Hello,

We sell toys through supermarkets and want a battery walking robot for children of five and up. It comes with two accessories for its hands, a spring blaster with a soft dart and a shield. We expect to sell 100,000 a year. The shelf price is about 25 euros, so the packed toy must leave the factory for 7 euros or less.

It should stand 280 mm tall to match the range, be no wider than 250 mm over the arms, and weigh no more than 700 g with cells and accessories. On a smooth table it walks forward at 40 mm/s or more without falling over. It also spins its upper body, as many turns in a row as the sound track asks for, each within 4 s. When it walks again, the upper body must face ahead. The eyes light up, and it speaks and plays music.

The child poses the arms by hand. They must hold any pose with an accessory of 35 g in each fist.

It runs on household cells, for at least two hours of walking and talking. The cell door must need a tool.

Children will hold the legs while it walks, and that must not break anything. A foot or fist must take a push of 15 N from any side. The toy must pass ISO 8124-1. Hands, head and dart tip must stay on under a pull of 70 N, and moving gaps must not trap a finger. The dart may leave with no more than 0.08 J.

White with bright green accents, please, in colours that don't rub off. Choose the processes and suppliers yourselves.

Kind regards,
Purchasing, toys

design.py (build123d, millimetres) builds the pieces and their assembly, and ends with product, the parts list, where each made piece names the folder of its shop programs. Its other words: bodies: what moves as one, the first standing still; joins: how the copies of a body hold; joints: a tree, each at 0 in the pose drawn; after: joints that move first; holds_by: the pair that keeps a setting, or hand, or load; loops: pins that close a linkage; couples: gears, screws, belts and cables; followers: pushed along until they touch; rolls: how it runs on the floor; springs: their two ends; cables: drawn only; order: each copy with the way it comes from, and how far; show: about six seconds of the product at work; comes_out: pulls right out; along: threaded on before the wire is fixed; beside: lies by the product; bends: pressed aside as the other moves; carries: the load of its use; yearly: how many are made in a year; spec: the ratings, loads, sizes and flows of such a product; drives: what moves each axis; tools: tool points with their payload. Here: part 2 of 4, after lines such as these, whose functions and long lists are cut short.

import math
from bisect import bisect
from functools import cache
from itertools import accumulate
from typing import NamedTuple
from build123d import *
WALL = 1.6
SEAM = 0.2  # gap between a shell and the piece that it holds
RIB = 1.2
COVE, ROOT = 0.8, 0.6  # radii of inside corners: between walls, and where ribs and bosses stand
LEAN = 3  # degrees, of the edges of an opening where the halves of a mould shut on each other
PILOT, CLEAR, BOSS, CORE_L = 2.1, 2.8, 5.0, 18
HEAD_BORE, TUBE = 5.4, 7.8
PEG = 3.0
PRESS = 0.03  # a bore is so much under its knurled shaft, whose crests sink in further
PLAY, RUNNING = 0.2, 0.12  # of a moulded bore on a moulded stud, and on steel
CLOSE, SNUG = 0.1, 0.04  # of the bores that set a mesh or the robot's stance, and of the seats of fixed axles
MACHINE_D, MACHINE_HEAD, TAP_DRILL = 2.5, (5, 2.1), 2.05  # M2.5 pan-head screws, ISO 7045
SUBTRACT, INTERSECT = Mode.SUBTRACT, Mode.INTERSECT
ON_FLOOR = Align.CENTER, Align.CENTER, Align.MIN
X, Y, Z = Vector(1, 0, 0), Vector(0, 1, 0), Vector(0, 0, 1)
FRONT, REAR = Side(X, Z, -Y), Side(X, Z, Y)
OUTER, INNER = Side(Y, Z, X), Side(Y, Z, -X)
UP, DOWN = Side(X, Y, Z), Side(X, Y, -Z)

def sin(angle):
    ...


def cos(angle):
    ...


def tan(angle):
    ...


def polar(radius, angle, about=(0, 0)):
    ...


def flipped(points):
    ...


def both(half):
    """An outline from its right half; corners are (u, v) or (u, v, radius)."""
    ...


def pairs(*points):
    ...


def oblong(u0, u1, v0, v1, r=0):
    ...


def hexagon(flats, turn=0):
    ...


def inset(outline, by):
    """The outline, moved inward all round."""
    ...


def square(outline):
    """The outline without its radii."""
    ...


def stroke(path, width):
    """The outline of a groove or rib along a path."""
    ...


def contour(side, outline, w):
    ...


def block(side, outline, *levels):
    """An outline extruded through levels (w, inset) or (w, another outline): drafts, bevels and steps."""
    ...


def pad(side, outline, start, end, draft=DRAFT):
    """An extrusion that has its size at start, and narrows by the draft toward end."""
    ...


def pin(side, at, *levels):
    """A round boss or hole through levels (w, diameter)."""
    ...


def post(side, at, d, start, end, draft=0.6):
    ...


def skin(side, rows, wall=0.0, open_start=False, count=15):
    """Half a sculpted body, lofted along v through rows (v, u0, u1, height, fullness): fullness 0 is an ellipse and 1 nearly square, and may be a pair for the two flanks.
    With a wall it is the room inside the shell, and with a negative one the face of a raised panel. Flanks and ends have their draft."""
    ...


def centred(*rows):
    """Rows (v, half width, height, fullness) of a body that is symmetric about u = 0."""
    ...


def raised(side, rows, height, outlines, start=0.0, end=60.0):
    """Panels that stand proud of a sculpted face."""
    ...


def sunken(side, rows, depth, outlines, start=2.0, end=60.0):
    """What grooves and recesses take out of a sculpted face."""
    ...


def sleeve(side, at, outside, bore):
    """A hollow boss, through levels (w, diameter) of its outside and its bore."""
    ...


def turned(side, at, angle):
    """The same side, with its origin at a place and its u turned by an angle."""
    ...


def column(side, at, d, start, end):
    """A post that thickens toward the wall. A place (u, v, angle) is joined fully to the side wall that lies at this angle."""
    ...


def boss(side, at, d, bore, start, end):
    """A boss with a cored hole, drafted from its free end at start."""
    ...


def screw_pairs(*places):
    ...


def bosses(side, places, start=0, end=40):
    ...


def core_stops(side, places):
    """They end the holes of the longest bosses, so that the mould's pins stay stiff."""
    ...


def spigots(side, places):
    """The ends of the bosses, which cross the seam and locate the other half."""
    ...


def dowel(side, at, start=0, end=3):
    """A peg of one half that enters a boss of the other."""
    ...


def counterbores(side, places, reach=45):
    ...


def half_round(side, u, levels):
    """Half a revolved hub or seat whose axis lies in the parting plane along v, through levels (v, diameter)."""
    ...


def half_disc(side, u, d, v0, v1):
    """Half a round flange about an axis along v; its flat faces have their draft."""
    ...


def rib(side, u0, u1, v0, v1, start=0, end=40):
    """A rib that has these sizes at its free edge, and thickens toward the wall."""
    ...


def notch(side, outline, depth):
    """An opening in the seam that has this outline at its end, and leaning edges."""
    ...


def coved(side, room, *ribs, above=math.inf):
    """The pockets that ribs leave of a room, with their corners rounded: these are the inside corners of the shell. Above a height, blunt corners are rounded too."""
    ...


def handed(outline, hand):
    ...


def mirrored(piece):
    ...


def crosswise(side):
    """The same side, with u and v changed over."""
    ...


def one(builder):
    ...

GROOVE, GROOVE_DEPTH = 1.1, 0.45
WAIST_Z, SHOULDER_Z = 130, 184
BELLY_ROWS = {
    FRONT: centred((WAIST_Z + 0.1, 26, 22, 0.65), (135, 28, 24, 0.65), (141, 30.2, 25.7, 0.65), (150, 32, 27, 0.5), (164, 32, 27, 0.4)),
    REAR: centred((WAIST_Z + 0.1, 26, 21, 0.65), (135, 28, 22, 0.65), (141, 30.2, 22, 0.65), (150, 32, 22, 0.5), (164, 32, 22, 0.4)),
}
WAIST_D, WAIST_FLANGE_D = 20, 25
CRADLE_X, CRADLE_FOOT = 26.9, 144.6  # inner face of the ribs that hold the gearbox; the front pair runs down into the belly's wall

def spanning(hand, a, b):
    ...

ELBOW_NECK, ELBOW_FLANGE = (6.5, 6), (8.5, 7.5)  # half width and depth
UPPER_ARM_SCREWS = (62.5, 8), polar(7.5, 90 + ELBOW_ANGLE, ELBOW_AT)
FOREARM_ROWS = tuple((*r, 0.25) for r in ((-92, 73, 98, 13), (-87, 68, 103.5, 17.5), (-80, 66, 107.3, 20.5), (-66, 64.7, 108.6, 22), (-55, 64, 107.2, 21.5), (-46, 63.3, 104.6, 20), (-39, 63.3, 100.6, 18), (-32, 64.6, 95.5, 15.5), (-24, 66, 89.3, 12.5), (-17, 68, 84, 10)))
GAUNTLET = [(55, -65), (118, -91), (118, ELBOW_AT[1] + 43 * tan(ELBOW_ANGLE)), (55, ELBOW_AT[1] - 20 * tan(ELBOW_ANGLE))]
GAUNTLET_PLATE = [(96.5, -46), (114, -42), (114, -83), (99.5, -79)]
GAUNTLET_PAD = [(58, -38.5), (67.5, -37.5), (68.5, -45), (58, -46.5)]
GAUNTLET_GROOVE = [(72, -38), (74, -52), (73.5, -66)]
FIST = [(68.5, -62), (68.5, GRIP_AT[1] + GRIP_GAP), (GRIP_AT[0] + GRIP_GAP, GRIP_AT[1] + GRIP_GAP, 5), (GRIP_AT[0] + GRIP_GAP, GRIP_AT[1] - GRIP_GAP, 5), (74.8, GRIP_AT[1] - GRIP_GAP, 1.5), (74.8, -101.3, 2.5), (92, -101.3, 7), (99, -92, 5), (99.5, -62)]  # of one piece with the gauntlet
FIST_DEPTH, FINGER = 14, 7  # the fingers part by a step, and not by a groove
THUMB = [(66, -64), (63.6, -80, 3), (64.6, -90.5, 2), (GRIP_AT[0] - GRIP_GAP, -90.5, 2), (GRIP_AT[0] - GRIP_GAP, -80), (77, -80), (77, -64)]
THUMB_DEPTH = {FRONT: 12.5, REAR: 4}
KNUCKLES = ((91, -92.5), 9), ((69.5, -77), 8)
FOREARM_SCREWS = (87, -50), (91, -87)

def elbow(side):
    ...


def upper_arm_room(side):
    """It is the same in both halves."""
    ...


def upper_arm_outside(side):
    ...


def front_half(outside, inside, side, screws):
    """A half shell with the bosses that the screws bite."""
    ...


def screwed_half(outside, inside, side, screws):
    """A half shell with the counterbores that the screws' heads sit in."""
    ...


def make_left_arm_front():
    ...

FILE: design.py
@cache
def make_left_arm_rear():
    return screwed_half(upper_arm_outside(REAR), upper_arm_room(REAR), REAR, UPPER_ARM_SCREWS)


def make_right_arm_front():
    return mirrored(make_left_arm_front())


def make_right_arm_rear():
    return mirrored(make_left_arm_rear())


def elbow_notch(side, grow=0.0):
    return pad(elbow(side), oblong(-ELBOW_NECK[0] - 0.06 - grow, ELBOW_NECK[0] + 0.06 + grow, -2.4, 1), 0, ELBOW_NECK[1] + 0.05 + grow, LEAN)


@cache
def forearm_form(side, wall=0.0):
    with BuildPart() as form:
        add(skin(side, FOREARM_ROWS, wall, count=13) & block(side, inset(GAUNTLET, wall), (0, 0), (16 - wall, 0.25), (24 - wall, 3.5)))
        if wall:
            add(pad(side, inset(FIST, wall + 0.6), 0, FIST_DEPTH - wall, 0.6))
            add(pad(side, inset(THUMB, wall + 0.1), 0, THUMB_DEPTH[side] - wall, 0.6))
        else:
            add(block(side, FIST, (0, 0), (FINGER - 0.2, 0.08), (FINGER + 0.2, 0.6), (FIST_DEPTH - 0.7, 0.7), (FIST_DEPTH, 1.3)))
            add(block(side, THUMB, (0, 0), (THUMB_DEPTH[side] - 0.8, 0.15), (THUMB_DEPTH[side], 0.9)))
        if wall == WALL:
            add(elbow_notch(side))
    return one(form)


def forearm_outside(side):
    with BuildPart() as outside:
        add(forearm_form(side))
        add(raised(side, FOREARM_ROWS, 0.7, [GAUNTLET_PLATE, GAUNTLET_PAD], 0, 25))
        add(sunken(side, FOREARM_ROWS, GROOVE_DEPTH, [stroke(GAUNTLET_GROOVE, GROOVE)], 8, 25), mode=SUBTRACT)
        if side == FRONT:
            add([pin(side, at, (0, d), (FIST_DEPTH + 1, d - 0.35), (FIST_DEPTH + 1.6, d - 1.5)) for at, d in KNUCKLES])
            add([post(side, at, d / 2, FIST_DEPTH + 2, FIST_DEPTH + 1, 20) for at, d in KNUCKLES], mode=SUBTRACT)
    return outside


def forearm_room(side):
    with BuildPart() as room:
        add(forearm_form(side, WALL))
        add(rib(elbow(side), ELBOW_FLANGE[0] + SEAM, ELBOW_FLANGE[0] + SEAM + RIB, -12, 0, 0, 22), mode=SUBTRACT)  # props the end wall beside the elbow's flange
    return room


@cache
def make_left_forearm_front():
    return front_half(forearm_outside(FRONT), forearm_room(FRONT), FRONT, FOREARM_SCREWS)


@cache
def make_left_forearm_rear():
    return screwed_half(forearm_outside(REAR), forearm_room(REAR), REAR, FOREARM_SCREWS)


def make_right_forearm_front():
    return mirrored(make_left_forearm_front())


def make_right_forearm_rear():
    return mirrored(make_left_forearm_rear())


# ---------------------------------------------------------------- pelvis
HIP_Z, CRANK_Z, CRANK_R = 118, 105.5, 1.75
DRIVE_Y, GUIDE_Y, GUIDE_DROP = -5, 10, 6  # the drive link's pins lie ahead of the body's weight, and the guide link's behind it and lower
HIP_AT, GUIDE_AT = (DRIVE_Y, HIP_Z), (GUIDE_Y, HIP_Z - GUIDE_DROP)
HIP_D, PIN_D, SHAFT_D, AXLE_D = 4, 3, 3, 2
CRANK_HUB, CRANK_SPIGOT, CRANK_PIN, CRANK_FLATS = 8.8, 6, 4.6, 3  # a crank runs in the side wall and in a web, and its shaft is a hexagon
PELVIS_HALF = 25.6
WAIST_GAP = 0.6  # the seam under the torso stays open, so that the torso's weight lies on the ratchet's hub and not on the pelvis's rim
PELVIS_ROWS = centred((93, 8, 14, 0.6), (95.3, 14.5, 17, 0.65), (97.7, 21, 19, 0.7), (100, 24.8, 20.3, 0.75), (104, PELVIS_HALF, 21, 0.8), (115, PELVIS_HALF, 21.7, 0.8), (BELLY_ROWS[FRONT][0][0] - WAIST_GAP, PELVIS_HALF, 21.7, 0.7))
PLATE = both([(6.5, 93.5, 1), (18.7, 123, 0.6)])
PLATE_FACE = both([(3.3, 96.5, 0.5), (6.7, 115.5, 0.5)])
PLATE_Y, PLATE_HIGH = 22.3, 4.6
PLATE_PEGS = (0, 111), (0, 104.5)
KEEL = {FRONT: inset(PLATE, 0.3), REAR: both([(5.5, 93.8, 2), (6.5, 102), (12, 108, 3), (9, 116, 2)])}
HIP_BUTTONS, HIP_BUTTON_D = pairs((20, 114), (17.5, 107)), 6.2
PELVIS_SCREWS = screw_pairs((18.7, 124.3, 45), (0, 98.3, -90))
WEB = 11.6, 13  # the bearing ribs
SHELF_Z, THRUST_Z, THRUST_PLAY, MESH_LIFT = 121.3, 114.2, 0.05, 3
BEARING_Z = {FRONT: THRUST_Z, REAR: THRUST_Z + MESH_LIFT + 0.1}  # shelves bear the upright shaft: the front one takes its mitre gear's thrust, and the rear one leaves room to lower it into mesh
COLLAR_Z = 132.1, 133.7  # the waist's flange
PELVIS_BOUNDS = oblong(-PELVIS_HALF - 0.95, PELVIS_HALF + 0.95, 80, COLLAR_Z[1] + 0.9)  # the cores of the half bores end here
KEY_FLATS = 8  # the waist ratchet's hexagon
BEARING_LIP = 2.6  # the wall between a crank's bearing and the guide axle's slot ends so far behind the seam, where it is 1 mm thick


def waist_neck(side, wall):
    return half_disc(side, 0, WAIST_D - 2 * wall, WAIST_Z - 4, COLLAR_Z[1] - (wall or 0.8))


@cache
def pelvis_form(side, wall=0.0):
    with BuildPart() as form:
        add(skin(side, PELVIS_ROWS, wall, count=17))
        add(waist_neck(side, wall))
        if not wall:
            add(half_disc(side, 0, WAIST_FLANGE_D, *COLLAR_Z))
        if side == FRONT or not wall:
            add(pad(side, inset(KEEL[side], wall), 0, PLATE_Y - wall, 0.6))
    return one(form)


def axle_seat(side, grow=0.0):
    """A slot from the seam with a round end: the hip axle lies in the front half, and the guide axle in the rear."""
    (y, z), r = (HIP_AT, (HIP_D + SNUG) / 2 + grow) if side == FRONT else (GUIDE_AT, (PIN_D + SNUG) / 2 + grow)
    end, half = y + math.copysign(r, y), r * tan(45 - LEAN / 2)
    mouth = half + abs(end) * tan(LEAN)
    return pad(OUTER, [(0, z - mouth), (end, z - half, r), (end, z + half, r), (0, z + mouth)], -PELVIS_HALF - 1, PELVIS_HALF + 1, 0)


def tongues(side):
    """They reach into the other half's slots, and shut its axle in."""
    other, (y, z), d = (REAR, GUIDE_AT, PIN_D) if side == FRONT else (FRONT, HIP_AT, HIP_D)
    walls = WEB, (PELVIS_HALF - WALL + 0.1, PELVIS_HALF - 0.1)
    section = lambda wall, hand, w: handed(inset(oblong(*wall, z - d / 2 - (abs(y) - w - 2) * tan(LEAN), z + d / 2 + (abs(y) - w - 2) * tan(LEAN)), w * tan(0.6)), hand)
    return [block(other, None, *((w, section(wall, hand, w)) for w in (0, abs(y) - (d + SNUG) / 2))) for wall in walls for hand in (1, -1)]


def pelvis_bores(side, grow=0.0):
    """Seats in the seam for the cranks, the axles, the upright shaft and the waist ratchet."""
    journals = (PELVIS_HALF + 1, CRANK_HUB + SNUG), (15, CRANK_HUB + SNUG), (15, CRANK_SPIGOT + RUNNING)
    with BuildPart() as bores:
        add(half_round(crosswise(side), CRANK_Z, [(x, d + grow) for x, d in (*journals, *flipped(journals))]))
        add(half_round(side, 0, [(z, SHAFT_D + play + grow) for z, play in ((BEARING_Z[side] - 1, CLOSE), (BEARING_Z[side] + 2, CLOSE), (SHELF_Z - 1, 0.6), (SHELF_Z + 3, 0.6))]))
        corner = (KEY_FLATS + 0.1 + grow) / 2 / cos(30)
        add(block(side, None, (0, oblong(-corner, corner, COLLAR_Z[0] - 1, COLLAR_Z[1] + 1)), (corner * cos(30), oblong(-corner / 2, corner / 2, COLLAR_Z[0] - 1, COLLAR_Z[1] + 1))))
        add(axle_seat(side, grow))
        if side == REAR:
            add([pad(OUTER, oblong(0, BEARING_LIP + grow, CRANK_Z, GUIDE_AT[1]), *spanning(hand, PELVIS_HALF - 2 * WALL, PELVIS_HALF + 1), 0) for hand in (1, -1)])
    return bores.solids()


def pelvis_room(side, screw_d):
    ribs = [rib(side, *spanning(hand, *WEB), 90, SHELF_Z + RIB) for hand in (1, -1)]
    ribs += [rib(side, -WEB[0] - 0.5, WEB[0] + 0.5, z, z + RIB) for z in (BEARING_Z[side], SHELF_Z)]
    ribs += [column(side, p, screw_d, 0, 40) for p in PELVIS_SCREWS]
    with BuildPart() as room:
        add(coved(side, skin(side, PELVIS_ROWS, WALL, count=17), *ribs))
        add(coved(side, waist_neck(side, WALL)))
        if side == FRONT:
            add(coved(side, pad(side, square(inset(KEEL[side], WALL)), 0, PLATE_Y - WALL, 0.6) & pad(side, oblong(-WEB[0] - 0.7, WEB[0] + 0.7, 90, THRUST_Z + 0.6), 0, 30, 0), *ribs))
    return room


@cache
def make_pelvis_front():
    with BuildPart() as outside:
        add(pelvis_form(FRONT))
        add([pin(FRONT, p, (12, HIP_BUTTON_D + 0.25), (PLATE_Y - 0.9, HIP_BUTTON_D), (PLATE_Y - 0.2, HIP_BUTTON_D - 1.4)) for p in HIP_BUTTONS])
        add([pad(FRONT, stroke([(u - 0.8, v - 1.5), (u + 0.8, v + 1.5)], GROOVE), PLATE_Y, PLATE_Y - 0.8) for u, v in HIP_BUTTONS], mode=SUBTRACT)
    with BuildPart() as pelvis:
        add(outside)
        add(pelvis_room(FRONT, BOSS), mode=SUBTRACT)
        add([post(FRONT, p, PILOT, 0, CORE_L, 0.55) for p in PELVIS_SCREWS], mode=SUBTRACT)
        add(spigots(FRONT, PELVIS_SCREWS))
        add([*pelvis_bores(FRONT), *(post(FRONT, p, PEG + 0.1, 19, 25, 0) for p in PLATE_PEGS)], mode=SUBTRACT)
        add(tongues(FRONT))
    return one(pelvis)


@cache
def make_pelvis_rear():
    with BuildPart() as pelvis:
        add(pelvis_form(REAR))
        add(pelvis_room(REAR, TUBE), mode=SUBTRACT)
        add([*counterbores(REAR, PELVIS_SCREWS), *pelvis_bores(REAR)], mode=SUBTRACT)
        add(tongues(REAR))
    return one(pelvis)


@cache
def make_pelvis_plate():
    with BuildPart() as plate:
        add(block(FRONT, PLATE, (PLATE_Y, 0), (PLATE_Y + 1, 0.03), (PLATE_Y + PLATE_HIGH, PLATE_FACE)))
        add(block(FRONT, inset(PLATE, 3), (PLATE_Y, 0), (PLATE_Y + PLATE_HIGH - 2, inset(PLATE_FACE, 0.3))), mode=SUBTRACT)
        add([pin(FRONT, p, (PLATE_Y + 3, PEG + 0.1), (PLATE_Y - 1.8, PEG), (PLATE_Y - 2.2, PEG - 0.8)) for p in PLATE_PEGS])
        add(pad(FRONT, oblong(-1.6, 1.6, 97.5, 107), PLATE_Y + PLATE_HIGH, PLATE_Y + PLATE_HIGH - 0.4, 10), mode=SUBTRACT)
    return one(plate)


# ---------------------------------------------------------------- legs: the left one, upright, with x = 0 at its seam
LEG_X, KNEE_Z, ANKLE_Z, LINK_L = 37.5, 73.5, 23.5, 95
THIGH_SPANS = (82, -11, 16), (84, -14.5, 20), (88, -16.3, 21.7), (93.5, -16.5, 21.7), (98.5, -16.2, 21.2), (107, -15.7, 20.7), (115, -15, 20), (121, -13.3, 18.3), (124.3, -10.5, 14.5), (125.7, -6.5, 9)
THIGH_WIDTHS = {OUTER: (13, 16, 17.2, 16.5, 15.2, 12.7, 10, 7.3, 5, 2.8), INNER: (13.5, 16.5, 17.6, 15, 11.8, 11.4, 11.4, 10.9, 9, 6)}
THIGH_ROWS = {side: tuple((*span, width, full) for span, width in zip(THIGH_SPANS, THIGH_WIDTHS[side])) for side, full in ((OUTER, 0.3), (INNER, 0.62))}
KNEE_AT = DRIVE_Y, KNEE_Z
TONGUE, TONGUE_HALF = [(-9.5, 88), (-18, 79, 9), (-18, 66.5, 6.5), (6, 66.5, 8), (14, 88)], 11.8
KNEECAP_R, KNEECAP_HALF, KNEECAP_GAP = 20, 7.8, 0.6  # the thigh is round about the knee behind the shin's guard, so that no gap opens for a finger
KNEECAP = [(-8, 73), (-30, 70), (-30, 92.5), (-8, 92.5)]
KNEE_STUD_D, KNEE_STUD_L = 5, 4.5
THIGH_SCREWS = [(2.8, 120.6, 90)]
THIGH_PEG = -20.3, 76.5, 180
THIGH_RIBS = [oblong(-5, 11, z - 1, z + 1, 0.8) for z in (93, 97, 101, 105, 109)]
HIP_SLOT = DRIVE_Y, HIP_Z - 0.1, HIP_Z + 1.8  # where the drive link's hub slides in the thigh
HIP_WINDOW = [(7.1, 122.2), (7.1, 114.8), (2.5, 113.8), (-2, 111.4), (-9, 110.6, 3), (-9, 100.3, 4), (30, 102), (30, 122.2)]
LINK_WAY = [(-16.8, 60), (30, 60), (30, 88), (0, 88), (0, 72.6), (-16.8, 72.6)]
LINK_X, LINK_T, LINK_W, LINK_HUB = 36.5, 9, 6.4, 7
LINK_FLANGE, LINK_WEB = 2, 2.4  # the links are H sections, which bear a child's push on a foot from any side
LINK_LOBE = [(LINK_W / 2, -44), (9.2, -17, 4), (9.2, -7.5, 4), (LINK_W / 2, -2.2)]  # round the crank's slot
CRANK_SLOT = -DRIVE_Y, CRANK_Z - HIP_Z - CRANK_R - 0.5, CRANK_Z - HIP_Z + CRANK_R + 0.5
LINK_ROOM = {INNER: LEG_X - LINK_X + LINK_T / 2 + 0.5, OUTER: LINK_X + LINK_T / 2 - LEG_X + 0.5}
HIP_AXLE_L, GUIDE_AXLE_L, HIP_SCREW_L = 2 * (LINK_X + LINK_T / 2 + SEAM), 78, 6  # both axles run through the pelvis and carry both legs
HIP_THREAD, HIP_DRILL = 7, 8.5  # depths of the tapped holes in the hip axle's ends

SOLE_Z = 3.5, 11.6
BOOT_ROWS = (
    (SOLE_Z[1] + 0.1, -62.3, 35, 29, (0.38, 0.5)), (14, -61.5, 34.7, 28.5, (0.36, 0.5)), (18, -57.5, 34, 27, (0.3, 0.45)), (23, -48.5, 33, 25.3, (0.24, 0.4)), (28, -37, 32, 24.8, (0.2, 0.33)), (33, -29.7, 31, 25.5, (0.2, 0.27)),
    (40, -27.5, 30, 26.7, 0.22), (48, -27.2, 29, 26.5, 0.22), (55, -27, 28, 25.2, 0.22), (62, -26.5, 26.5, 22.7, 0.25), (68, -26, 25.3, 19.7, 0.3), (76, -24.7, 24, 17.5, 0.4),
)
CALF_PANELS = (0.7, [(-19, 46), (-15, 37.5), (-3, 37.5), (14, 44), (36, 34), (36, 62), (-14.5, 62)]), (1.4, [(-16, 52), (-5, 48.5), (14, 53), (37, 44.5), (37, 64), (-12, 64)])
WELT = [(-68, 12.9), (-31, 12.9), (-22, 18), (-15, 28)], [(15, 23), (38, 23)]
INSTEP, INSTEP_HALF = (-45, -28, 20, 31.5), (8.5, 11.5)  # half widths at the toe's end and at the shin
KNEE_GUARD, KNEE_GUARD_HALF = [(-27.7, 58), (-21.4, 58), (-21.4, 86.5), (-23.8, 86.5), (-27.7, 78.5)], 9.5
KNEE_EAR_D, KNEE_EAR = 16, (TONGUE_HALF + 0.3, 21.3)
KNEE_MOUTH = [(-18.8, 64.2), (17, 64.2), (19, 66), (30, 66), (30, 84), (-18.8, 84)]
BOOT_SCREWS, BOOT_PEGS = ((-15.3, 41), (25, 18.5, 0)), ((-44, 17.5, 115), (-20, 61, 180))
CAP_D, CAP_SEAT, CAP_HIGH = 23.4, 24.2, 8
CAP_POCKET = [(-CAP_D / 2 - SEAM, 5), (CAP_D / 2 + SEAM, 5), (CAP_D / 2 + SEAM, ANKLE_Z + CAP_D / 2 + SEAM, 11.5), (-CAP_D / 2 - SEAM, ANKLE_Z + CAP_D / 2 + SEAM, 11.5)]
CAP_PEGS = (0, -5.6), (0, 5.6)
KNEE_PLATE = both([(0, 38.8), (4.4, 39), (5.8, 61), (9.7, 68.5), (5.2, 77.5), (0, 77.7)])
KNEE_PLATE_Y = -27.8
KNEE_TAB = 44, 56
SOLE = both([(13.5, -64.5, 29), (31, -45.5, 30), (31, 37, 27.5)])
LUG_X = 13, 14.6
ROLLER_Y, ROLLER_D, TREAD_L = (-28, 26.5), 12, 13
ROLLER_FLANGE_D, ROLLER_FLANGE_X = 10.2, TREAD_L / 2 + 0.1  # the tread's shoulder: it runs clear of the pawl for all their end play, and its rim takes the gate
TREAD_GRIP = 0.5  # a tread is stretched over its roller
RATCHET_R, RATCHET_TEETH, RATCHET_W = (3.6, 5), 12, 4.4
PAWL_W, PAWL_HUB, PAWL_L = 4, 5.6, 9.4
PAWL_ARM = math.hypot(GUIDE_Y, HIP_Z - GUIDE_DROP - CRANK_Z)  # from a ratchet's axis to its pawl's
CRANK_PAWL_ANGLE, ROLLER_PAWL_ANGLE = math.degrees(math.atan2(HIP_Z - GUIDE_DROP - CRANK_Z, GUIDE_Y)), 60
FOOT_PINS = (DRIVE_Y, ANKLE_Z), (GUIDE_Y, ANKLE_Z - GUIDE_DROP), polar(PAWL_ARM, ROLLER_PAWL_ANGLE, (ROLLER_Y[0], ROLLER_D / 2))
PAWL_FENCE = oblong(LUG_X[0] - PAWL_L - 1.9, LUG_X[0] - PAWL_L - 0.6, FOOT_PINS[2][0] + 1.8, FOOT_PINS[2][0] + 6)  # keeps the pawl over its ratchet
FOOT_PIN_L, AXLE_L, AXLE_EDGE, AXLE_GRIP = 40, 32, 0.2, 4
LUG = [(-27, 10), (-26, 21), (-8, 28), (-1, 28), (15, 20.5), (15.5, 10)]
SOLE_SCREWS = pairs((21, -6))
DECK_WINDOWS = [oblong(-16, 16, -55, -38, 6), oblong(-10, 10, -13, 17, 4), *(handed(oblong(17, 24, *span, 3), hand) for span in ((-32, -11), (-1, 20)) for hand in (1, -1))]
SOLE_PLATE_T = 2
SOLE_ROOT = 0.4  # at the lugs: the pawl's tail passes it


def slot(u, v0, v1, d):
    return oblong(u - d / 2, u + d / 2, v0 - d / 2, v1 + d / 2, d / 2)


@cache
def thigh_form(side, wall=0.0):
    with BuildPart() as form:
        add(skin(side, THIGH_ROWS[side], wall, count=17))
        add(pad(side, inset(TONGUE, wall), 0, TONGUE_HALF - wall))
        add(post(side, KNEE_AT, 2 * (KNEECAP_R - wall), 0, KNEECAP_HALF - wall) & pad(side, inset(KNEECAP, wall), 0, 10))
    return one(form)


def thigh_outside(side):
    with BuildPart() as outside:
        add(thigh_form(side))
        add(pin(side, KNEE_AT, (TONGUE_HALF - 0.5, KNEE_STUD_D), (TONGUE_HALF + KNEE_STUD_L - 0.5, KNEE_STUD_D - 0.1), (TONGUE_HALF + KNEE_STUD_L, KNEE_STUD_D - 1)))
        add(post(side, KNEE_AT, 2.4, TONGUE_HALF + KNEE_STUD_L, TONGUE_HALF), mode=SUBTRACT)
        if side == OUTER:
            add(raised(side, THIGH_ROWS[side], 0.8, THIGH_RIBS, 3, 22))
    return outside


def link_way(side, grow=0.0):
    return notch(side, inset(LINK_WAY, -grow), LINK_ROOM[side] + grow)


def hip_window():
    """Where the crank and the guide link's hub pass the inner half."""
    return pad(INNER, HIP_WINDOW, LINK_ROOM[INNER] - 0.3, 20, -LEAN)


def hip_slot():
    return pad(INNER, slot(*HIP_SLOT, LINK_HUB + PLAY), LINK_ROOM[INNER] - 1, 13, 0.55)


@cache
def make_left_thigh_outer():
    with BuildPart() as room:
        add(thigh_form(OUTER, WALL))
        add(bosses(OUTER, [THIGH_PEG]), mode=SUBTRACT)
    with BuildPart() as thigh:
        add(front_half(thigh_outside(OUTER), room, OUTER, THIGH_SCREWS))
        add(link_way(OUTER), mode=SUBTRACT)
        add(pad(OUTER, slot(*HIP_SLOT, HEAD_BORE + PLAY), 2, 12, 0), mode=SUBTRACT)  # the hip screw goes in here
    return one(thigh)


@cache
def make_left_thigh_inner():
    """The drive link's hub passes through its wall, so that the thigh can't leave the hip."""
    with BuildPart() as room:
        add(thigh_form(INNER, WALL))
        add([column(INNER, THIGH_PEG, 3.4, 0, 20), pad(INNER, slot(*HIP_SLOT, LINK_HUB + 2 * WALL), LINK_ROOM[INNER], 13, -0.6)], mode=SUBTRACT)
    with BuildPart() as thigh:
        add(screwed_half(thigh_outside(INNER), room, INNER, THIGH_SCREWS))
        add([link_way(INNER), hip_window(), hip_slot()], mode=SUBTRACT)
        add(dowel(OUTER, THIGH_PEG))
    return one(thigh)


def make_right_thigh_outer():
    return mirrored(make_left_thigh_outer())


def make_right_thigh_inner():
    return mirrored(make_left_thigh_inner())


def knee_ear(side, wall):
    return pin(side, KNEE_AT, (0 if wall else KNEE_EAR[0], KNEE_EAR_D + 0.3 - 2 * wall), (KNEE_EAR[1] - 3 - wall / 4, KNEE_EAR_D - 2 * wall - 0.1), (KNEE_EAR[1] - 1 - wall * 0.7, KNEE_EAR_D - 2.2 - wall * 1.5), (KNEE_EAR[1] - wall, KNEE_EAR_D - 6 - wall / 2))


@cache
def boot_form(side, wall=0.0):
    with BuildPart() as form:
        add(skin(side, BOOT_ROWS, wall, bool(wall), 19))
        add(knee_ear(side, wall))
        add(pad(side, inset(CAP_POCKET, -wall), CAP_SEAT - wall, 33, -0.6), mode=SUBTRACT)
        if not wall:
            add(block(side, KNEE_GUARD, (0, 0), (KNEE_GUARD_HALF - 1, 0.15), (KNEE_GUARD_HALF, 1)))
    return one(form)

def boot_notches(side, grow=0.0):
    """Openings in the seam for the thigh, its kneecap and the knee plate's tab."""
    kneecap = post(side, KNEE_AT, 2 * (KNEECAP_R + KNEECAP_GAP - 0.1 + grow), KNEECAP_HALF + 0.3 + grow, 0, -LEAN) & notch(side, oblong(-30, -10, KNEE_MOUTH[0][1] + 0.5 - grow, 88), 10)
    return notch(side, inset(KNEE_MOUTH, -grow), KNEE_EAR[0] + grow), kneecap, pad(side, oblong(-29, -24, KNEE_TAB[0] - 0.05 - grow, KNEE_TAB[1] + 0.05 + grow), 0, 2.1 + grow)


@cache
def boot_outside(side):
    if side == INNER:
        return mirrored(boot_outside(OUTER))
    with BuildPart() as outside:
        add(boot_form(side))
        for high, outline in CALF_PANELS:
            add(raised(side, BOOT_ROWS, high, [outline], 0, 32))
        add(raised(side, BOOT_ROWS, 0.8, [stroke(path, 2) for path in WELT], 0, 32))
        add(skin(side, BOOT_ROWS, -1.1) & block(side, oblong(*INSTEP), (0, 0), (INSTEP_HALF[0], 0.1), (INSTEP_HALF[1], inset(oblong(INSTEP[1] - 3, *INSTEP[1:]), 0.15))))
        add(post(side, (0, ANKLE_Z), CAP_D - 1.4, 15, CAP_SEAT))
    return one(outside)


def boot_half(side, half):
    with BuildPart() as room:
        add(boot_form(side, WALL))
        add([post(side, p, PIN_D + 2.6, LUG_X[1] + 0.3, 32, -0.55) for p in FOOT_PINS], mode=SUBTRACT)
        add([post(side, p, PIN_D + 0.25, LUG_X[1], FOOT_PIN_L / 2 + 0.2) for p in FOOT_PINS])
        add(bosses(side, BOOT_PEGS) + core_stops(side, BOOT_SCREWS[:1]) if side == OUTER else [column(side, p, 3.4, 0, 30) for p in BOOT_PEGS], mode=SUBTRACT)
        add(boss(side, KNEE_AT, KNEE_STUD_D + 2.8, KNEE_STUD_D + PLAY, KNEE_EAR[0], 24), mode=SUBTRACT)
    with BuildPart() as boot:
        add(half(boot_outside(side), room, side, BOOT_SCREWS))
        add([*boot_notches(side), *(post(side, (u, ANKLE_Z + v), PEG + 0.1, 18, 30, 0) for u, v in CAP_PEGS)], mode=SUBTRACT)
        if side == INNER:
            add([dowel(OUTER, p) for p in BOOT_PEGS])
    return one(boot)


@cache
def make_left_boot_outer():
    return boot_half(OUTER, front_half)


@cache
def make_left_boot_inner():
    return boot_half(INNER, screwed_half)


def make_right_boot_outer():
    return mirrored(make_left_boot_outer())


def make_right_boot_inner():
    return mirrored(make_left_boot_inner())


@cache
def make_knee_plate():
    back = KNEE_PLATE_Y
    with BuildPart() as plate:
        for side in OUTER, INNER:
            profile = lambda high: [(back, 37), (back, 80), (back - high + 1.4, 80), (back - high, 66), (back - high + 1, 58), (back - high + 1.4, 37)]
            add(block(side, None, (0, profile(4.3)), (3.4, inset(profile(4.3), 0.05)), (10, inset(profile(2.7), 0.15))))
        add(block(FRONT, KNEE_PLATE, (-back - 1, 0), (1.2 - back, 0.05), (5 - back, 1.8)), mode=INTERSECT)
        for side in OUTER, INNER:
            add(pad(side, oblong(back - 1, -24, *KNEE_TAB), 0, 2))
            add(pad(side, oblong(-25.1, -23.5, *KNEE_TAB), 0, 4.5))
    return one(plate)


@cache
def make_ankle_cap():
    with BuildPart() as cap:
        with BuildSketch(Plane.XZ) as profile:
            r = CAP_D / 2
            Polygon((0, CAP_HIGH - 0.5), (r - 6.8, CAP_HIGH - 0.5), (r - 6.3, CAP_HIGH), (r - 4, CAP_HIGH), (r - 0.5, 4), (r, 0), (r - WALL, 0), (r - 2, 3.4), (r - 4.3, CAP_HIGH - 2), (0, CAP_HIGH - 2), align=None)
            fillet([v for v in profile.vertices() if v.X > r - 4.1 and v.Y > 3.9], 2.4)
        revolve(axis=Axis.Z)
        add([pin(UP, p, (CAP_HIGH - 1.5, PEG + 0.14), (0, PEG), (-2.4, PEG), (-2.8, PEG - 0.8)) for p in CAP_PEGS])
    return one(cap)


def lug_holes(side, reach):
    return [post(side, p, PIN_D + 0.1, LUG_X[0] - 1, reach, 0) for p in FOOT_PINS]


@cache
def make_sole():
    deck = SOLE_Z[1] - WALL
    with BuildPart() as lugs:
        add([pad(UP, handed(oblong(LUG_X[0], LUG_X[1], -30, 20), hand), deck, 30, 0.55) for hand in (1, -1)])
        add(Solid.extrude(Face(contour(OUTER, LUG, -20)), X * 40), mode=INTERSECT)
        add(lug_holes(OUTER, 20) + lug_holes(INNER, 20), mode=SUBTRACT)
    with BuildPart() as sole:
        add(block(UP, SOLE, (SOLE_Z[0], 0), (SOLE_Z[1] - 0.8, 0.25), (SOLE_Z[1], 0.9)))
        add(coved(UP._replace(origin=Z * SOLE_Z[0]), pad(UP, inset(SOLE, WALL), SOLE_Z[0], deck)), mode=SUBTRACT)
        add(lugs)
        add([pad(UP, handed(oblong(*LUG_X, -36, 31), hand), deck, SOLE_Z[0] + 0.1, 0.55) for hand in (1, -1)])
        fillet([e for e in sole.edges().filter_by(Axis.Y) if LUG_X[0] - 0.1 < abs(e.center().X) < LUG_X[1] + 0.1 and deck - 0.01 < e.center().Z < SOLE_Z[1] + 0.01], SOLE_ROOT)
        add([pad(UP, window, deck, SOLE_Z[1], 0) for window in DECK_WINDOWS], mode=SUBTRACT)
        add(pad(UP, PAWL_FENCE, deck, FOOT_PINS[2][1] + 1.5, 0.6))
        add([post(UP, p, BOSS - 0.4, deck, SOLE_Z[0] + WALL) for p in SOLE_SCREWS])
        add([post(UP, p, 1.8, SOLE_Z[0] + WALL, deck + 0.7) for p in SOLE_SCREWS], mode=SUBTRACT)
        add([pad(UP, oblong(0.1 - LUG_X[0], LUG_X[0] - 0.1, y - 6, y + 6, 1), deck - SOLE_ROOT, SOLE_Z[1] + SOLE_ROOT, 0) for y in ROLLER_Y], mode=SUBTRACT)
        for y in ROLLER_Y:  # notches for the axles
            notch = [(y - AXLE_D / 2 - 0.1, SOLE_Z[0]), (y + AXLE_D / 2 + 0.1, SOLE_Z[0]), (y + AXLE_D / 2 + 0.06, ROLLER_D / 2 + AXLE_D / 2 + 0.05, 1), (y - AXLE_D / 2 - 0.06, ROLLER_D / 2 + AXLE_D / 2 + 0.05, 1)]
            add(pad(OUTER, notch, -LUG_X[1] - 1, LUG_X[1] + 1, 0), mode=SUBTRACT)
    return one(sole)


@cache
def make_sole_plate():
    top, floor = SOLE_Z[0], SOLE_Z[0] - SOLE_PLATE_T + RIB
    with BuildPart() as plate:
        add(block(UP, SOLE, (top, 0.8), (top - 1, 1), (top - SOLE_PLATE_T, 2.4)))
        add(pad(UP, inset(SOLE, 3), top, floor), mode=SUBTRACT)
        add([post(UP, p, 7, floor, top + WALL) for p in SOLE_SCREWS])
        add([pad(UP, handed(oblong(*LUG_X, y - 0.9, y + 0.9), hand), floor, ROLLER_D / 2 - AXLE_D / 2 - 0.08) for y in ROLLER_Y for hand in (1, -1)])
        add([pin(UP, p, (top - SOLE_PLATE_T, 4.8), (top + 0.2, 4.6), (top + 0.2, 2.4), (top + WALL, 2.4)) for p in SOLE_SCREWS], mode=SUBTRACT)
        add([pad(UP, oblong(0.1 - LUG_X[0], LUG_X[0] - 0.1, y - 5.9, y + 5.9, 1.8), top - SOLE_PLATE_T, top, 0) for y in ROLLER_Y], mode=SUBTRACT)
    return one(plate)


LINK_HIP_END = PELVIS_HALF + SEAM - LINK_X
LINK_ANKLE_ENDS = LEG_X - LUG_X[0] + SEAM - LINK_X, LEG_X + LUG_X[0] - SEAM - LINK_X
LINK_GROOVE = LINK_W / 2 - LINK_FLANGE


def link(lobe, grooves):
    """A leg link, hanging from its axle at the origin; its web lies about x = 0."""
    inboard, outboard = LINK_ANKLE_ENDS
    with BuildPart() as bar:
        for side in OUTER, INNER:
            add(pad(side, [(-LINK_W / 2, -LINK_L), (LINK_W / 2, -LINK_L), *lobe, (LINK_W / 2, 0), (-LINK_W / 2, 0)], 0, LINK_T / 2, 0.6))
            add([pad(side, groove, LINK_WEB / 2, LINK_T / 2, -0.6) for groove in grooves], mode=SUBTRACT)
        add(pin(OUTER, (0, 0), (LINK_HIP_END, LINK_HUB - 0.28), (0, LINK_HUB), (LINK_T / 2 - 1.2, LINK_HUB - 0.1), (LINK_T / 2, LINK_W - 0.4)))
        add(pin(OUTER, (0, -LINK_L), (inboard, LINK_HUB - 0.32), (0, LINK_HUB), (outboard, LINK_HUB - 0.38)))
        add(pin(OUTER, (0, -LINK_L), (inboard, PIN_D + 0.8), (inboard + 0.3, PIN_D + 0.32), (0, PIN_D + CLOSE), (outboard - 0.3, PIN_D + 0.36), (outboard, PIN_D + 0.8)), mode=SUBTRACT)
    return bar


def hip_bore(d, end):
    return pin(OUTER, (0, 0), (LINK_HIP_END, d + 1), (LINK_HIP_END + 0.5, d + 0.38), (end, d + RUNNING))


@cache
def make_left_drive_link():
    lower = [(-LINK_GROOVE, 5 - LINK_L, 0.6), (LINK_GROOVE, 5 - LINK_L, 0.6), (LINK_GROOVE, LINK_LOBE[0][1]), (6.6, -19.2, 0.6), (-LINK_GROOVE, -19.2, 0.6)]
    with BuildPart() as bar:
        add(link(LINK_LOBE, [lower, oblong(-LINK_GROOVE, 0.6, -17.2, -4.6, 0.6)]))
        add(hip_bore(HIP_D, LINK_T / 2), mode=SUBTRACT)
        add(block(OUTER, slot(*CRANK_SLOT, CRANK_PIN + PLAY), (-LINK_T / 2, -0.4), (0.4 - LINK_T / 2, -0.04), (0, 0), (LINK_T / 2, -0.05)), mode=SUBTRACT)
    return one(bar)


def make_right_drive_link():
    return mirrored(make_left_drive_link())


@cache
def make_guide_link():
    """Its upper bore is blind, so that the two guide links shut their axle in."""
    with BuildPart() as bar:
        add(link([], [oblong(-LINK_GROOVE, LINK_GROOVE, 5 - LINK_L, -5, 0.6)]))
        add(hip_bore(PIN_D, GUIDE_AXLE_L / 2 + 0.3 - LINK_X), mode=SUBTRACT)
    return one(bar)


def saw_teeth(radii, count, lean=0):
    """A ratchet: a steep face, whose root lies back by the lean, has its tip at angle 0, and each ramp falls toward rising angles."""
    return [polar(r, k * 360 / count + a) for k in range(count) for r, a in ((radii[0], -lean), (radii[1], 0), (radii[1], 45 / count))]


@cache
def make_roller():
    half = LUG_X[0] - 0.3
    with BuildPart() as roller:
        add(pad(OUTER, saw_teeth(RATCHET_R, RATCHET_TEETH), ROLLER_FLANGE_X + RIB, half, 0.6))
        add(post(OUTER, (0, 0), ROLLER_FLANGE_D, ROLLER_FLANGE_X, ROLLER_FLANGE_X + RIB))
        add(pin(OUTER, (0, 0), (ROLLER_FLANGE_X, 2 * RATCHET_R[0] - 0.2), (0.5 - half, 2 * RATCHET_R[0] - 0.6), (-half, 2 * RATCHET_R[0] - 1.4)))
        add(pin(OUTER, (0, 0), (-half, AXLE_D + 0.3), (-AXLE_GRIP - 0.3, AXLE_D + 0.14), (-AXLE_GRIP, AXLE_D - PRESS), (AXLE_GRIP, AXLE_D - PRESS), (AXLE_GRIP + 0.3, AXLE_D + 0.14), (half, AXLE_D + 0.3)), mode=SUBTRACT)
    return one(roller)


@cache
def make_tread():
    with BuildPart() as tread:
        add(sleeve(OUTER, (0, 0), [(-TREAD_L / 2, ROLLER_D - 1), (0.5 - TREAD_L / 2, ROLLER_D - 0.16), (0, ROLLER_D), (TREAD_L / 2 - 0.5, ROLLER_D - 0.16), (TREAD_L / 2, ROLLER_D - 1)], [(-TREAD_L / 2, 2 * RATCHET_R[0] - 0.6 - TREAD_GRIP), (TREAD_L / 2, 2 * RATCHET_R[0] - 0.25 - TREAD_GRIP)]))
    return one(tread)


PAWL_BITE = 68  # from the pawl's pin to the tooth that it holds, about the ratchet's axis


@cache
def make_pawl():
    """It turns about x at the origin, and rests by its weight on a ratchet whose axis lies at y = -PAWL_ARM. Its tail keeps it from falling over when the toy is turned."""
    wheel = -PAWL_ARM, 0
    blade = [polar(RATCHET_R[0] + 0.12, PAWL_BITE - 2, wheel), polar(RATCHET_R[1] + 0.7, PAWL_BITE - 33, wheel), (-1.6, -1.4), (-0.9, -6.2, 0.4), (0.5, -6.2, 0.4), (1.2, 0), (0.5, 2.3), (-6, 5.2), polar(RATCHET_R[1] + 1.7, PAWL_BITE - 2, wheel)]
    with BuildPart() as pawl:
        add(pad(INNER, blade, 0, PAWL_W, 0.55))
        add(post(INNER, (0, 0), PAWL_HUB, 0, PAWL_L))
        add(post(INNER, (0, 0), PIN_D + 0.15, 0, PAWL_L, -0.55), mode=SUBTRACT)
    return one(pawl)


# ---------------------------------------------------------------- gearbox, waist and crank
STAGES = (0.5, 8, 32), (0.5, 10, 34), (0.5, 10, 32), (0.6, 10, 32)  # module, pinion, wheel: 139 to 1
SHIFT, BACKLASH, PRESSURE = 0.3, 0.1, 20
STAGE_ANGLES = 20, -31.5, -92.2, 161.5  # from each wheel's axis to its pinion's
WHEEL_Z = (158.3, 160.6), (155.3, 157.8), (151.8, 154.8), (146.4, 150.4)
PINION_Z = (157.6, 161.8), (155, 158.3), (151.5, 155.3), (146, 151.8)
GEAR_PIN_Z, GEAR_PIN_L = 142.8, 20
TUB = oblong(-24, 12.8, -22.8, 14.6, 12)
TUB_FOOT, TUB_TOP, TUB_WALL = 141, 162.4, 1.4
TUB_FLOOR, LID_TOP = TUB_FOOT + WALL, TUB_TOP + WALL
LUG_HALF = 10
FLANGE = both([(CRADLE_X - SEAM, -22.8, 2), (CRADLE_X - SEAM, -LUG_HALF), (CRADLE_X + 3, -LUG_HALF, 1), (CRADLE_X + 3, LUG_HALF, 1), (CRADLE_X - SEAM, LUG_HALF), (CRADLE_X - SEAM, 14.6, 2)])
GEARBOX_SCREWS = (-22.3, -18.7), (-22.3, 10.5), (21.5, 9.5), (22.5, -18)
DOG_D, DOG_TEETH, DOG_R, DOG_HIGH = 12, 6, 4.2, 0.8
WHEEL_WEB, OUTPUT_WEB = 1.5, 2.3  # the wheels are cored down to these; the compound gears are gated on the floors of their pockets
CLUTCH_SPRING = dict(wire=0.7, outer=5.8, active_coils=3.5, free_length=9, fitted_length=6)  # 16 N: it slips at 0.11 N m
MITRE_MODULE, MITRE_TEETH, MITRE_TOE, MITRE_RIM, MITRE_HUB = 1, 12, 3.9, 0.8, 7.6
MITRE_BACK = MITRE_MODULE * MITRE_TEETH / 2 + MITRE_RIM
MITRE_END = {"crank": WEB[0] - THRUST_PLAY, "upright": THRUST_Z - THRUST_PLAY - CRANK_Z}  # the hubs' thrust faces, from the apex
SHAFT_TOP, SHAFT_COLLAR, SHAFT_TIP = WHEEL_Z[3][1] + CLUTCH_SPRING["fitted_length"], (6.4, 1.3), (2.5, 3.2)
GEAR_SEAT, DOG_SEAT, MITRE_SEAT = 4, 3.2, 2.4  # the upright shaft steps down, so that each part passes the knurls below its seat and stops on a shoulder
DOG_FOOT = TUB_FLOOR + 0.15
CRANK_POSE = -50  # the left crank pin, about x from straight down
CRANKSHAFT_L, SHAFT_EDGE, CRANK_PIN_L = 50, 0.3, 4.8
WAIST_R, WAIST_RAMP, WAIST_RATCHET_Z = (10, 11), 120, (COLLAR_Z[1] + 0.1, 139.8)  # one tooth, whose ramp rises over so many degrees
HOME_X, HOME_LEAN, CLICK_PRELOAD = 1.8, 23, 0.05  # where the tooth's face meets the click, and its lean from the way that the click lifts
CLICK_ROOT, CLICK_LEAF, CLICK_Y = -13, 1.6, -10.35
CLICK_LUG = oblong(-18, CLICK_ROOT, -18.8, -7.6, 2)
CLICK_PEG, CLICK_SCREW, CLICK_PEG_D, CLICK_T, CLICK_LUG_T = (-15.5, -10.6), (-15.5, -16.2), 2.6, 5.5, 2.4


def axes():
    """The axes of the motor and of the four wheels, and the angles at which their teeth mesh."""
    places, turns = [(0, 0)], [0]
    for (module, small, large), angle in zip(STAGES[::-1], STAGE_ANGLES[::-1]):
        places.insert(0, polar(module * (small + large) / 2, angle, places[0]))
        turns.insert(0, (angle + 180 - 180 / small - (turns[0] - angle) * large / small) % (360 / small))
    return places, turns


GEAR_AT, GEAR_TURN = axes()
MOTOR_AT = GEAR_AT[0]


def toothed(teeth, flank, z):
    """A rim of teeth at height z; flank lists (radius, half the tooth's angle) from root to tip."""
    edges = []
    for k in range(teeth):
        rise, fall, after = ([Vector(*polar(r, (k + step) * 360 / teeth + way * half), z) for r, half in flank] for step, way in ((0, -1), (0, 1), (1, -1)))
        edges += [Edge.make_spline(rise), Edge.make_line(rise[-1], fall[-1]), Edge.make_spline(fall[::-1]), Edge.make_line(fall[0], after[0])]
    return Wire(edges)


def spur(module, teeth, z0, z1):
    """Involute teeth of full height; pinions are shifted out, and wheels are shifted in and give the backlash."""
    shift = SHIFT if teeth < 17 else -SHIFT
    pitch = module * teeth / 2
    base, root, tip = pitch * cos(PRESSURE), pitch + module * (shift - 1.25), pitch + module * (shift + 1)
    involute = lambda r: math.sqrt(max(r / base, 1) ** 2 - 1) - math.acos(min(base / r, 1))
    half = (module * (math.pi / 2 + 2 * shift * tan(PRESSURE)) - BACKLASH * (shift < 0)) / (2 * pitch) + involute(pitch)
    flank = [(r, math.degrees(half - involute(r))) for r in (root + (tip - root) * k / 4 for k in range(5))]
    return Solid.extrude(Face(toothed(teeth, flank, z0)), Z * (z1 - z0))


def bore(d, z0, z1):
    """A straight hole along z, with a lead-in at each end."""
    return pin(UP, (0, 0), (z0, d + 0.3), (z0 + 0.2, d), (z1 - 0.2, d), (z1, d + 0.3))


@cache
def make_motor_pinion():
    length = PINION_Z[0][1] - PINION_Z[0][0]
    with BuildPart() as pinion:
        add(spur(*STAGES[0][:2], 0, length))
        add(post(UP, (0, 0), AXLE_D - PRESS, 0, length, 0), mode=SUBTRACT)
    return one(pinion)


def compound_gear(k):
    """The wheel of stage k over the pinion of the next; z = 0 is the face between them."""
    thick, long = WHEEL_Z[k][1] - WHEEL_Z[k][0], WHEEL_Z[k][0] - PINION_Z[k + 1][0]
    with BuildPart() as gear:
        add(spur(STAGES[k][0], STAGES[k][2], 0, thick))
        add(spur(*STAGES[k + 1][:2], -long, 0))
        add(sleeve(UP, (0, 0), [(thick, 12), (WHEEL_WEB, 11.8)], [(thick, 5), (WHEEL_WEB, 5.2)]), mode=SUBTRACT)
        add(bore(AXLE_D + CLOSE, -long, thick), mode=SUBTRACT)
    return one(gear)


@cache
def make_first_gear():
    return compound_gear(0)


@cache
def make_second_gear():
    return compound_gear(1)


@cache
def make_third_gear():
    return compound_gear(2)


def dogs(play):
    """The slip clutch's teeth, with flanks of 45 degrees."""
    tooth = block(UP, None, *((z, oblong(DOG_R - 1.2 - play, DOG_R + 1.2 + play, z - 1.5 - play, 1.5 + play - z)) for z in (0, DOG_HIGH + play)))
    return [tooth.rotate(Axis.Z, k * 360 / DOG_TEETH) for k in range(DOG_TEETH)]


@cache
def make_output_gear():
    thick = WHEEL_Z[3][1] - WHEEL_Z[3][0]
    with BuildPart() as gear:
        add(spur(STAGES[3][0], STAGES[3][2], 0, thick))
        add(sleeve(UP, (0, 0), [(thick, 14), (OUTPUT_WEB, 13.8)], [(thick, 7.2), (OUTPUT_WEB, 7.4)]), mode=SUBTRACT)
        add([*dogs(0.04), bore(GEAR_SEAT + CLOSE, 0, thick)], mode=SUBTRACT)
    return one(gear)


@cache
def make_clutch_dog():
    foot = DOG_FOOT - WHEEL_Z[3][0]
    with BuildPart() as dog:
        add(post(UP, (0, 0), DOG_D, 0, -1.8))
        add(post(UP, (0, 0), 7, -1.8, foot))
        add(dogs(0))
        add(bore(DOG_SEAT - PRESS, foot, 0), mode=SUBTRACT)
    return one(dog)


def mitre_blank(end):
    """The apex of its pitch cone lies at the origin."""
    heel = MITRE_MODULE * MITRE_TEETH / 2
    base, high = math.asin(sin(45) * cos(PRESSURE)), math.atan(MITRE_MODULE / heel * sin(45))
    involute = lambda g: math.acos(min(math.cos(g) / math.cos(base), 1)) / math.sin(base) - math.acos(min(math.tan(base) / math.tan(g), 1))
    half = math.pi / 2 / MITRE_TEETH - BACKLASH / 3 / heel + involute(math.pi / 4)
    cones = [math.pi / 4 + high * k for k in (-1.25, -0.7, -0.15, 0.4, 1)]
    rim = lambda a: toothed(MITRE_TEETH, [(a * math.tan(g), math.degrees(half - involute(g))) for g in cones], a)
    with BuildPart() as gear:
        add(Solid.make_loft([rim(MITRE_TOE), rim(heel), Pos(0, 0, MITRE_RIM) * rim(heel)], ruled=True))
        add(post(UP, (0, 0), MITRE_HUB, MITRE_BACK, end))
    return gear


@cache
def make_mitre_gear():
    """It is pushed along the crankshaft's hexagon until it meets the left crank."""
    end = MITRE_END["crank"]
    with BuildPart() as gear:
        add(mitre_blank(end))
        add(block(UP, hexagon(CRANK_FLATS - PRESS), (MITRE_TOE, -0.3), (MITRE_TOE + 0.3, 0), (end - 0.3, 0), (end, -0.3)), mode=SUBTRACT)
    return one(gear)


@cache
def make_upright_mitre_gear():
    with BuildPart() as gear:
        add(mitre_blank(MITRE_END["upright"]))
        add(bore(MITRE_SEAT - PRESS, MITRE_TOE, MITRE_END["upright"]), mode=SUBTRACT)
    return one(gear)


CRANK_SHOULDER, CRANK_FACE = WEB[1] + 0.3 + RATCHET_W, LINK_X - LINK_T / 2 - 0.3


@cache
def make_crank():
    """As it sits on the right, with its pin down; the ratchet is the walking drive's backstop. The shaft's flats clock it, and the shaft's end stops on the socket's floor."""
    start, tip = MITRE_END["crank"], CRANK_FACE + CRANK_PIN_L
    phase = CRANK_PAWL_ANGLE + PAWL_BITE - CRANK_POSE - 180
    with BuildPart() as crank:
        add(pad(INNER, saw_teeth(RATCHET_R, RATCHET_TEETH), CRANK_SHOULDER, CRANK_SHOULDER - RATCHET_W, 0.6).rotate(Axis.X, phase))
        add(post(INNER, (0, 0), CRANK_SPIGOT, CRANK_SHOULDER - RATCHET_W, start))
        add(post(INNER, (0, 0), CRANK_HUB, CRANK_SHOULDER, CRANK_FACE, 0.55))
        add(pin(INNER, (0, -CRANK_R), (CRANK_FACE, CRANK_PIN + 0.4), (CRANK_FACE + 0.3, CRANK_PIN + 0.04), (tip - 0.6, CRANK_PIN - 0.04), (tip, CRANK_PIN - 1.2)))
        add(block(INNER, hexagon(CRANK_FLATS - PRESS, 30), (start, -0.3), (start + 0.3, -0.06), (start + 5, 0), (CRANKSHAFT_L / 2, 0)), mode=SUBTRACT)
        add(post(INNER, (0, 0), 2.2, CRANKSHAFT_L / 2, CRANK_FACE - 2.4), mode=SUBTRACT)
    return one(crank)


def upright_profile():
    """Half the section of the upright shaft, from its foot up; z = 0 lies under its collar."""
    foot, collar, top = CRANK_Z + MITRE_TOE - SHAFT_TOP, SHAFT_COLLAR[1], SHAFT_COLLAR[1] + SHAFT_TIP[1]
    mitre, dog = CRANK_Z + MITRE_END["upright"] - SHAFT_TOP, (DOG_FOOT - SHAFT_TOP, WHEEL_Z[3][0] - SHAFT_TOP)
    steps = [(MITRE_SEAT - 2 * SHAFT_EDGE, foot), (MITRE_SEAT, foot + SHAFT_EDGE), (MITRE_SEAT, mitre), (SHAFT_D, mitre), (SHAFT_D, dog[0] - SHAFT_EDGE), (DOG_SEAT, dog[0]), (DOG_SEAT, dog[1]), (GEAR_SEAT, dog[1]), (GEAR_SEAT, 0)]
    steps += [(SHAFT_COLLAR[0], 0), (SHAFT_COLLAR[0], collar), (SHAFT_TIP[0], collar), (SHAFT_TIP[0], top - SHAFT_EDGE), (SHAFT_TIP[0] - 2 * SHAFT_EDGE, top)]
    return [(0, foot), *((d / 2, z) for d, z in steps), (0, top)]


def make_upright_shaft():
    with BuildPart() as shaft:
        with BuildSketch(Plane.XZ):
            Polygon(*upright_profile(), align=None)
        revolve(axis=Axis.Z)
    return one(shaft)


def rod(d, length, edge):
    with BuildPart() as piece:
        Cylinder(d / 2, length, align=ON_FLOOR)
        chamfer(piece.edges().filter_by(GeomType.CIRCLE), edge)
    return one(piece)


def make_crankshaft():
    with BuildPart() as shaft:
        with BuildSketch():
            RegularPolygon(CRANK_FLATS / 2, 6, major_radius=False)
        extrude(amount=CRANKSHAFT_L)
    return one(shaft)


def make_guide_axle():
    return rod(PIN_D, GUIDE_AXLE_L, SHAFT_EDGE)


def make_hip_axle():
    with BuildPart() as axle:
        add(rod(HIP_D, HIP_AXLE_L, AXLE_EDGE))
        for side, face in (UP, 0), (DOWN, -HIP_AXLE_L):  # tapped M2.5
            add(pin(side, (0, 0), *((face + deep, d) for deep, d in ((0, MACHINE_D), (HIP_THREAD, MACHINE_D), (HIP_THREAD, TAP_DRILL), (HIP_DRILL, TAP_DRILL)))), mode=SUBTRACT)
    return one(axle)


def home_face():
    """Root and tip of the waist ratchet's one tooth."""
    root = HOME_X, -math.sqrt(WAIST_R[0] ** 2 - HOME_X**2)
    along = root[0] * sin(HOME_LEAN) - root[1] * cos(HOME_LEAN)
    return root, polar(math.sqrt(along**2 + WAIST_R[1] ** 2 - WAIST_R[0] ** 2) - along, HOME_LEAN - 90, root)


@cache
def make_waist_ratchet():
    """A snail with one tooth, keyed in the pelvis. However far a spin has turned the torso, the walking drive's reaction turns it back until the click meets this tooth, and the robot faces ahead.
    Its hub is the upright shaft's bush, and bears the torso's weight, so that the waist turns more easily than the cranks."""
    thick = WAIST_RATCHET_Z[1] - WAIST_RATCHET_Z[0]
    root, tip = home_face()
    start = math.degrees(math.atan2(tip[1], tip[0]))
    with BuildPart() as ratchet:
        with BuildSketch():
            with BuildLine():
                ramp = Spline(*(polar(WAIST_R[1] - (WAIST_R[1] - WAIST_R[0]) * k / 8, start + WAIST_RAMP * k / 8) for k in range(9)))
                ThreePointArc(ramp @ 1, (-WAIST_R[0], 0), root)
                Line(root, tip)
            make_face()
        extrude(amount=thick)
        add(block(DOWN, hexagon(KEY_FLATS), (0, 0), (2.6, 0.03), (3, 0.4)))
        add(sleeve(UP, (0, 0), [(thick, 16.4), (WALL, 16.2)], [(thick, 6.4), (WALL, 6.6)]), mode=SUBTRACT)
        add(bore(SHAFT_D + RUNNING, -3, thick), mode=SUBTRACT)
    return one(ratchet)


@cache
def make_waist_click():
    """A leaf of 5 N/mm that rides over the snail at 0.015 N m. Its end butts on the tooth, and gives way to a hand at 0.2 to 0.3 N m: twice what the slip clutch lets through."""
    root, tip = home_face()
    nose, end = (root[0] - 0.06, root[1] + CLICK_PRELOAD), (tip[0] - 0.03, tip[1] - 0.03)
    back = CLICK_Y - CLICK_LEAF
    with BuildPart() as click:
        add(pad(DOWN, [nose, (-0.6, CLICK_Y), (CLICK_ROOT - 1, CLICK_Y), (CLICK_ROOT - 1, back), (end[0], back, 0.5), end], -CLICK_T, 0, 0))
        add(pad(DOWN, CLICK_LUG, -CLICK_T, 0, 0))
        fillet([e for e in click.edges().filter_by(Axis.Z) if abs(e.center().X - CLICK_ROOT) < 0.01 and back - 0.01 < e.center().Y < CLICK_Y + 0.01], 0.5)
        add([post(UP, CLICK_PEG, CLICK_PEG_D + 0.1, 0, CLICK_T, 0), post(UP, CLICK_SCREW, CLEAR, 0, CLICK_T, 0)], mode=SUBTRACT)
        add(pad(turned(UP, CLICK_SCREW, 0), oblong(-4, 4, -4, HEAD_BORE / 2), 0, CLICK_T - CLICK_LUG_T, 0), mode=SUBTRACT)
    return one(click)


def tub_room(wall):
    room = pad(UP, inset(TUB, wall), TUB_TOP, TUB_FOOT + wall * WALL / TUB_WALL, 0.6)
    return room.fillet(COVE + TUB_WALL - wall, room.edges().group_by(Axis.Z)[0])


@cache
def make_gearbox_tub():
    seat = WAIST_RATCHET_Z[1]
    with BuildPart() as tub:
        add(tub_room(0))
        add(pad(UP, FLANGE, TUB_TOP, TUB_TOP - WALL, 0.6))
        add([post(UP, p, BOSS, TUB_TOP - WALL, TUB_TOP - 9) for p in GEARBOX_SCREWS])
        add(tub_room(TUB_WALL), mode=SUBTRACT)
        add([post(UP, at, 4.2, z[0] - 0.1, TUB_FLOOR, -0.55) for at, z in zip(GEAR_AT[1:4], PINION_Z[1:])])
        add(post(UP, (0, 0), 6.4, TUB_FOOT, seat))
        add(pin(UP, CLICK_PEG, (TUB_FOOT, 4.3), (seat, 4.2), (seat, CLICK_PEG_D + 0.06), (seat - CLICK_T + 0.3, CLICK_PEG_D - 0.05), (seat - CLICK_T, CLICK_PEG_D - 0.6)))
        add(pin(UP, CLICK_SCREW, (seat, BOSS), (TUB_FOOT, BOSS + 0.1), (TUB_FLOOR, BOSS - 0.2), (seat + 7.6, BOSS - 0.4)))
        add(post(UP, CLICK_SCREW, PILOT, seat, seat + 6.4), mode=SUBTRACT)
        add([pin(UP, at, (GEAR_PIN_Z, AXLE_D - PRESS), (GEAR_PIN_Z + 2.6, AXLE_D - PRESS), (z[0] - 0.4, AXLE_D - PRESS + 2 * tan(0.6) * (z[0] - GEAR_PIN_Z - 3)), (z[0], AXLE_D + 0.6)) for at, z in zip(GEAR_AT[1:4], PINION_Z[1:])], mode=SUBTRACT)
        add([post(UP, p, PILOT, TUB_TOP, TUB_TOP - 7.5) for p in GEARBOX_SCREWS], mode=SUBTRACT)
        add(post(UP, (0, 0), SHAFT_D + CLOSE, TUB_FLOOR, seat, -0.55), mode=SUBTRACT)
    return one(tub)


@cache
def make_gearbox_lid():
    can = oblong(MOTOR_AT[0] - MOTOR_D / 2, MOTOR_AT[0] + MOTOR_D / 2, MOTOR_AT[1] - MOTOR_FLATS / 2, MOTOR_AT[1] + MOTOR_FLATS / 2, 3.4)
    pin_top, bush = GEAR_PIN_Z + GEAR_PIN_L + 0.1, SHAFT_TOP + SHAFT_COLLAR[1] + 0.4
    with BuildPart() as lid:
        add(pad(UP, FLANGE, TUB_TOP, LID_TOP, 0))
        add(pad(UP, inset(can, -WALL), LID_TOP, LID_TOP + 12, 0.6))
        add(block(UP, can, (LID_TOP, -0.06), (LID_TOP + 11.5, -0.18), (LID_TOP + 12, -0.5)), mode=SUBTRACT)
        fillet([e for wire in lid.faces().filter_by(Plane.XY).filter_by_position(Axis.Z, LID_TOP - 0.01, LID_TOP + 0.01).wires() if wire.length < 100 for e in wire.edges()], COVE)  # both roots of the cradle
        add([post(UP, at, 4.4, TUB_TOP, z[1] + SEAM) for at, z in zip(GEAR_AT[1:4], WHEEL_Z)])
        add(pad(turned(UP, GEAR_AT[3], STAGE_ANGLES[2]), oblong(0, 3, -3, 3), WHEEL_Z[1][1] + 2 * SEAM, WHEEL_Z[2][1], -1), mode=SUBTRACT)  # the second wheel passes the third's post
        add(post(UP, (0, 0), 5.4, TUB_TOP, bush))
        add(pin(UP, (0, 0), (bush, SHAFT_TIP[0] + 0.7), (bush + 0.3, SHAFT_TIP[0] + CLOSE), (TUB_TOP, SHAFT_TIP[0] + CLOSE)), mode=SUBTRACT)  # bears the upright shaft's tip
        add(block(UP, inset(TUB, TUB_WALL + SNUG), (TUB_TOP, 0), (TUB_TOP - 0.9, 0.02), (TUB_TOP - 1.3, 0.4)) - pad(UP, inset(TUB, TUB_WALL + RIB), TUB_TOP, TUB_TOP - 2, -1))  # a lip locates it in the tub
        add([pin(UP, at, (pin_top, AXLE_D + RUNNING), (z[1] + 0.5, AXLE_D + RUNNING + 2 * (pin_top - z[1] - 0.5) * tan(0.6)), (z[1] + SEAM, AXLE_D + 0.6)) for at, z in zip(GEAR_AT[1:4], WHEEL_Z)], mode=SUBTRACT)  # the tub places the pins, and these holes only steady them
        add([post(UP, p, CLEAR, TUB_TOP, LID_TOP, 0) for p in GEARBOX_SCREWS], mode=SUBTRACT)
        add(post(UP, MOTOR_AT, MOTOR_BOSS + 0.05, TUB_TOP, LID_TOP, 0), mode=SUBTRACT)
    return one(lid)


# ---------------------------------------------------------------- blaster: the muzzle points to +x, the button to +z
GUN = [(21, -10.5), (33, -15.5), (55, -17.3), (80, -16.3), (80, 15.7), (40, 16), (30, 13), (21, 10.5)]
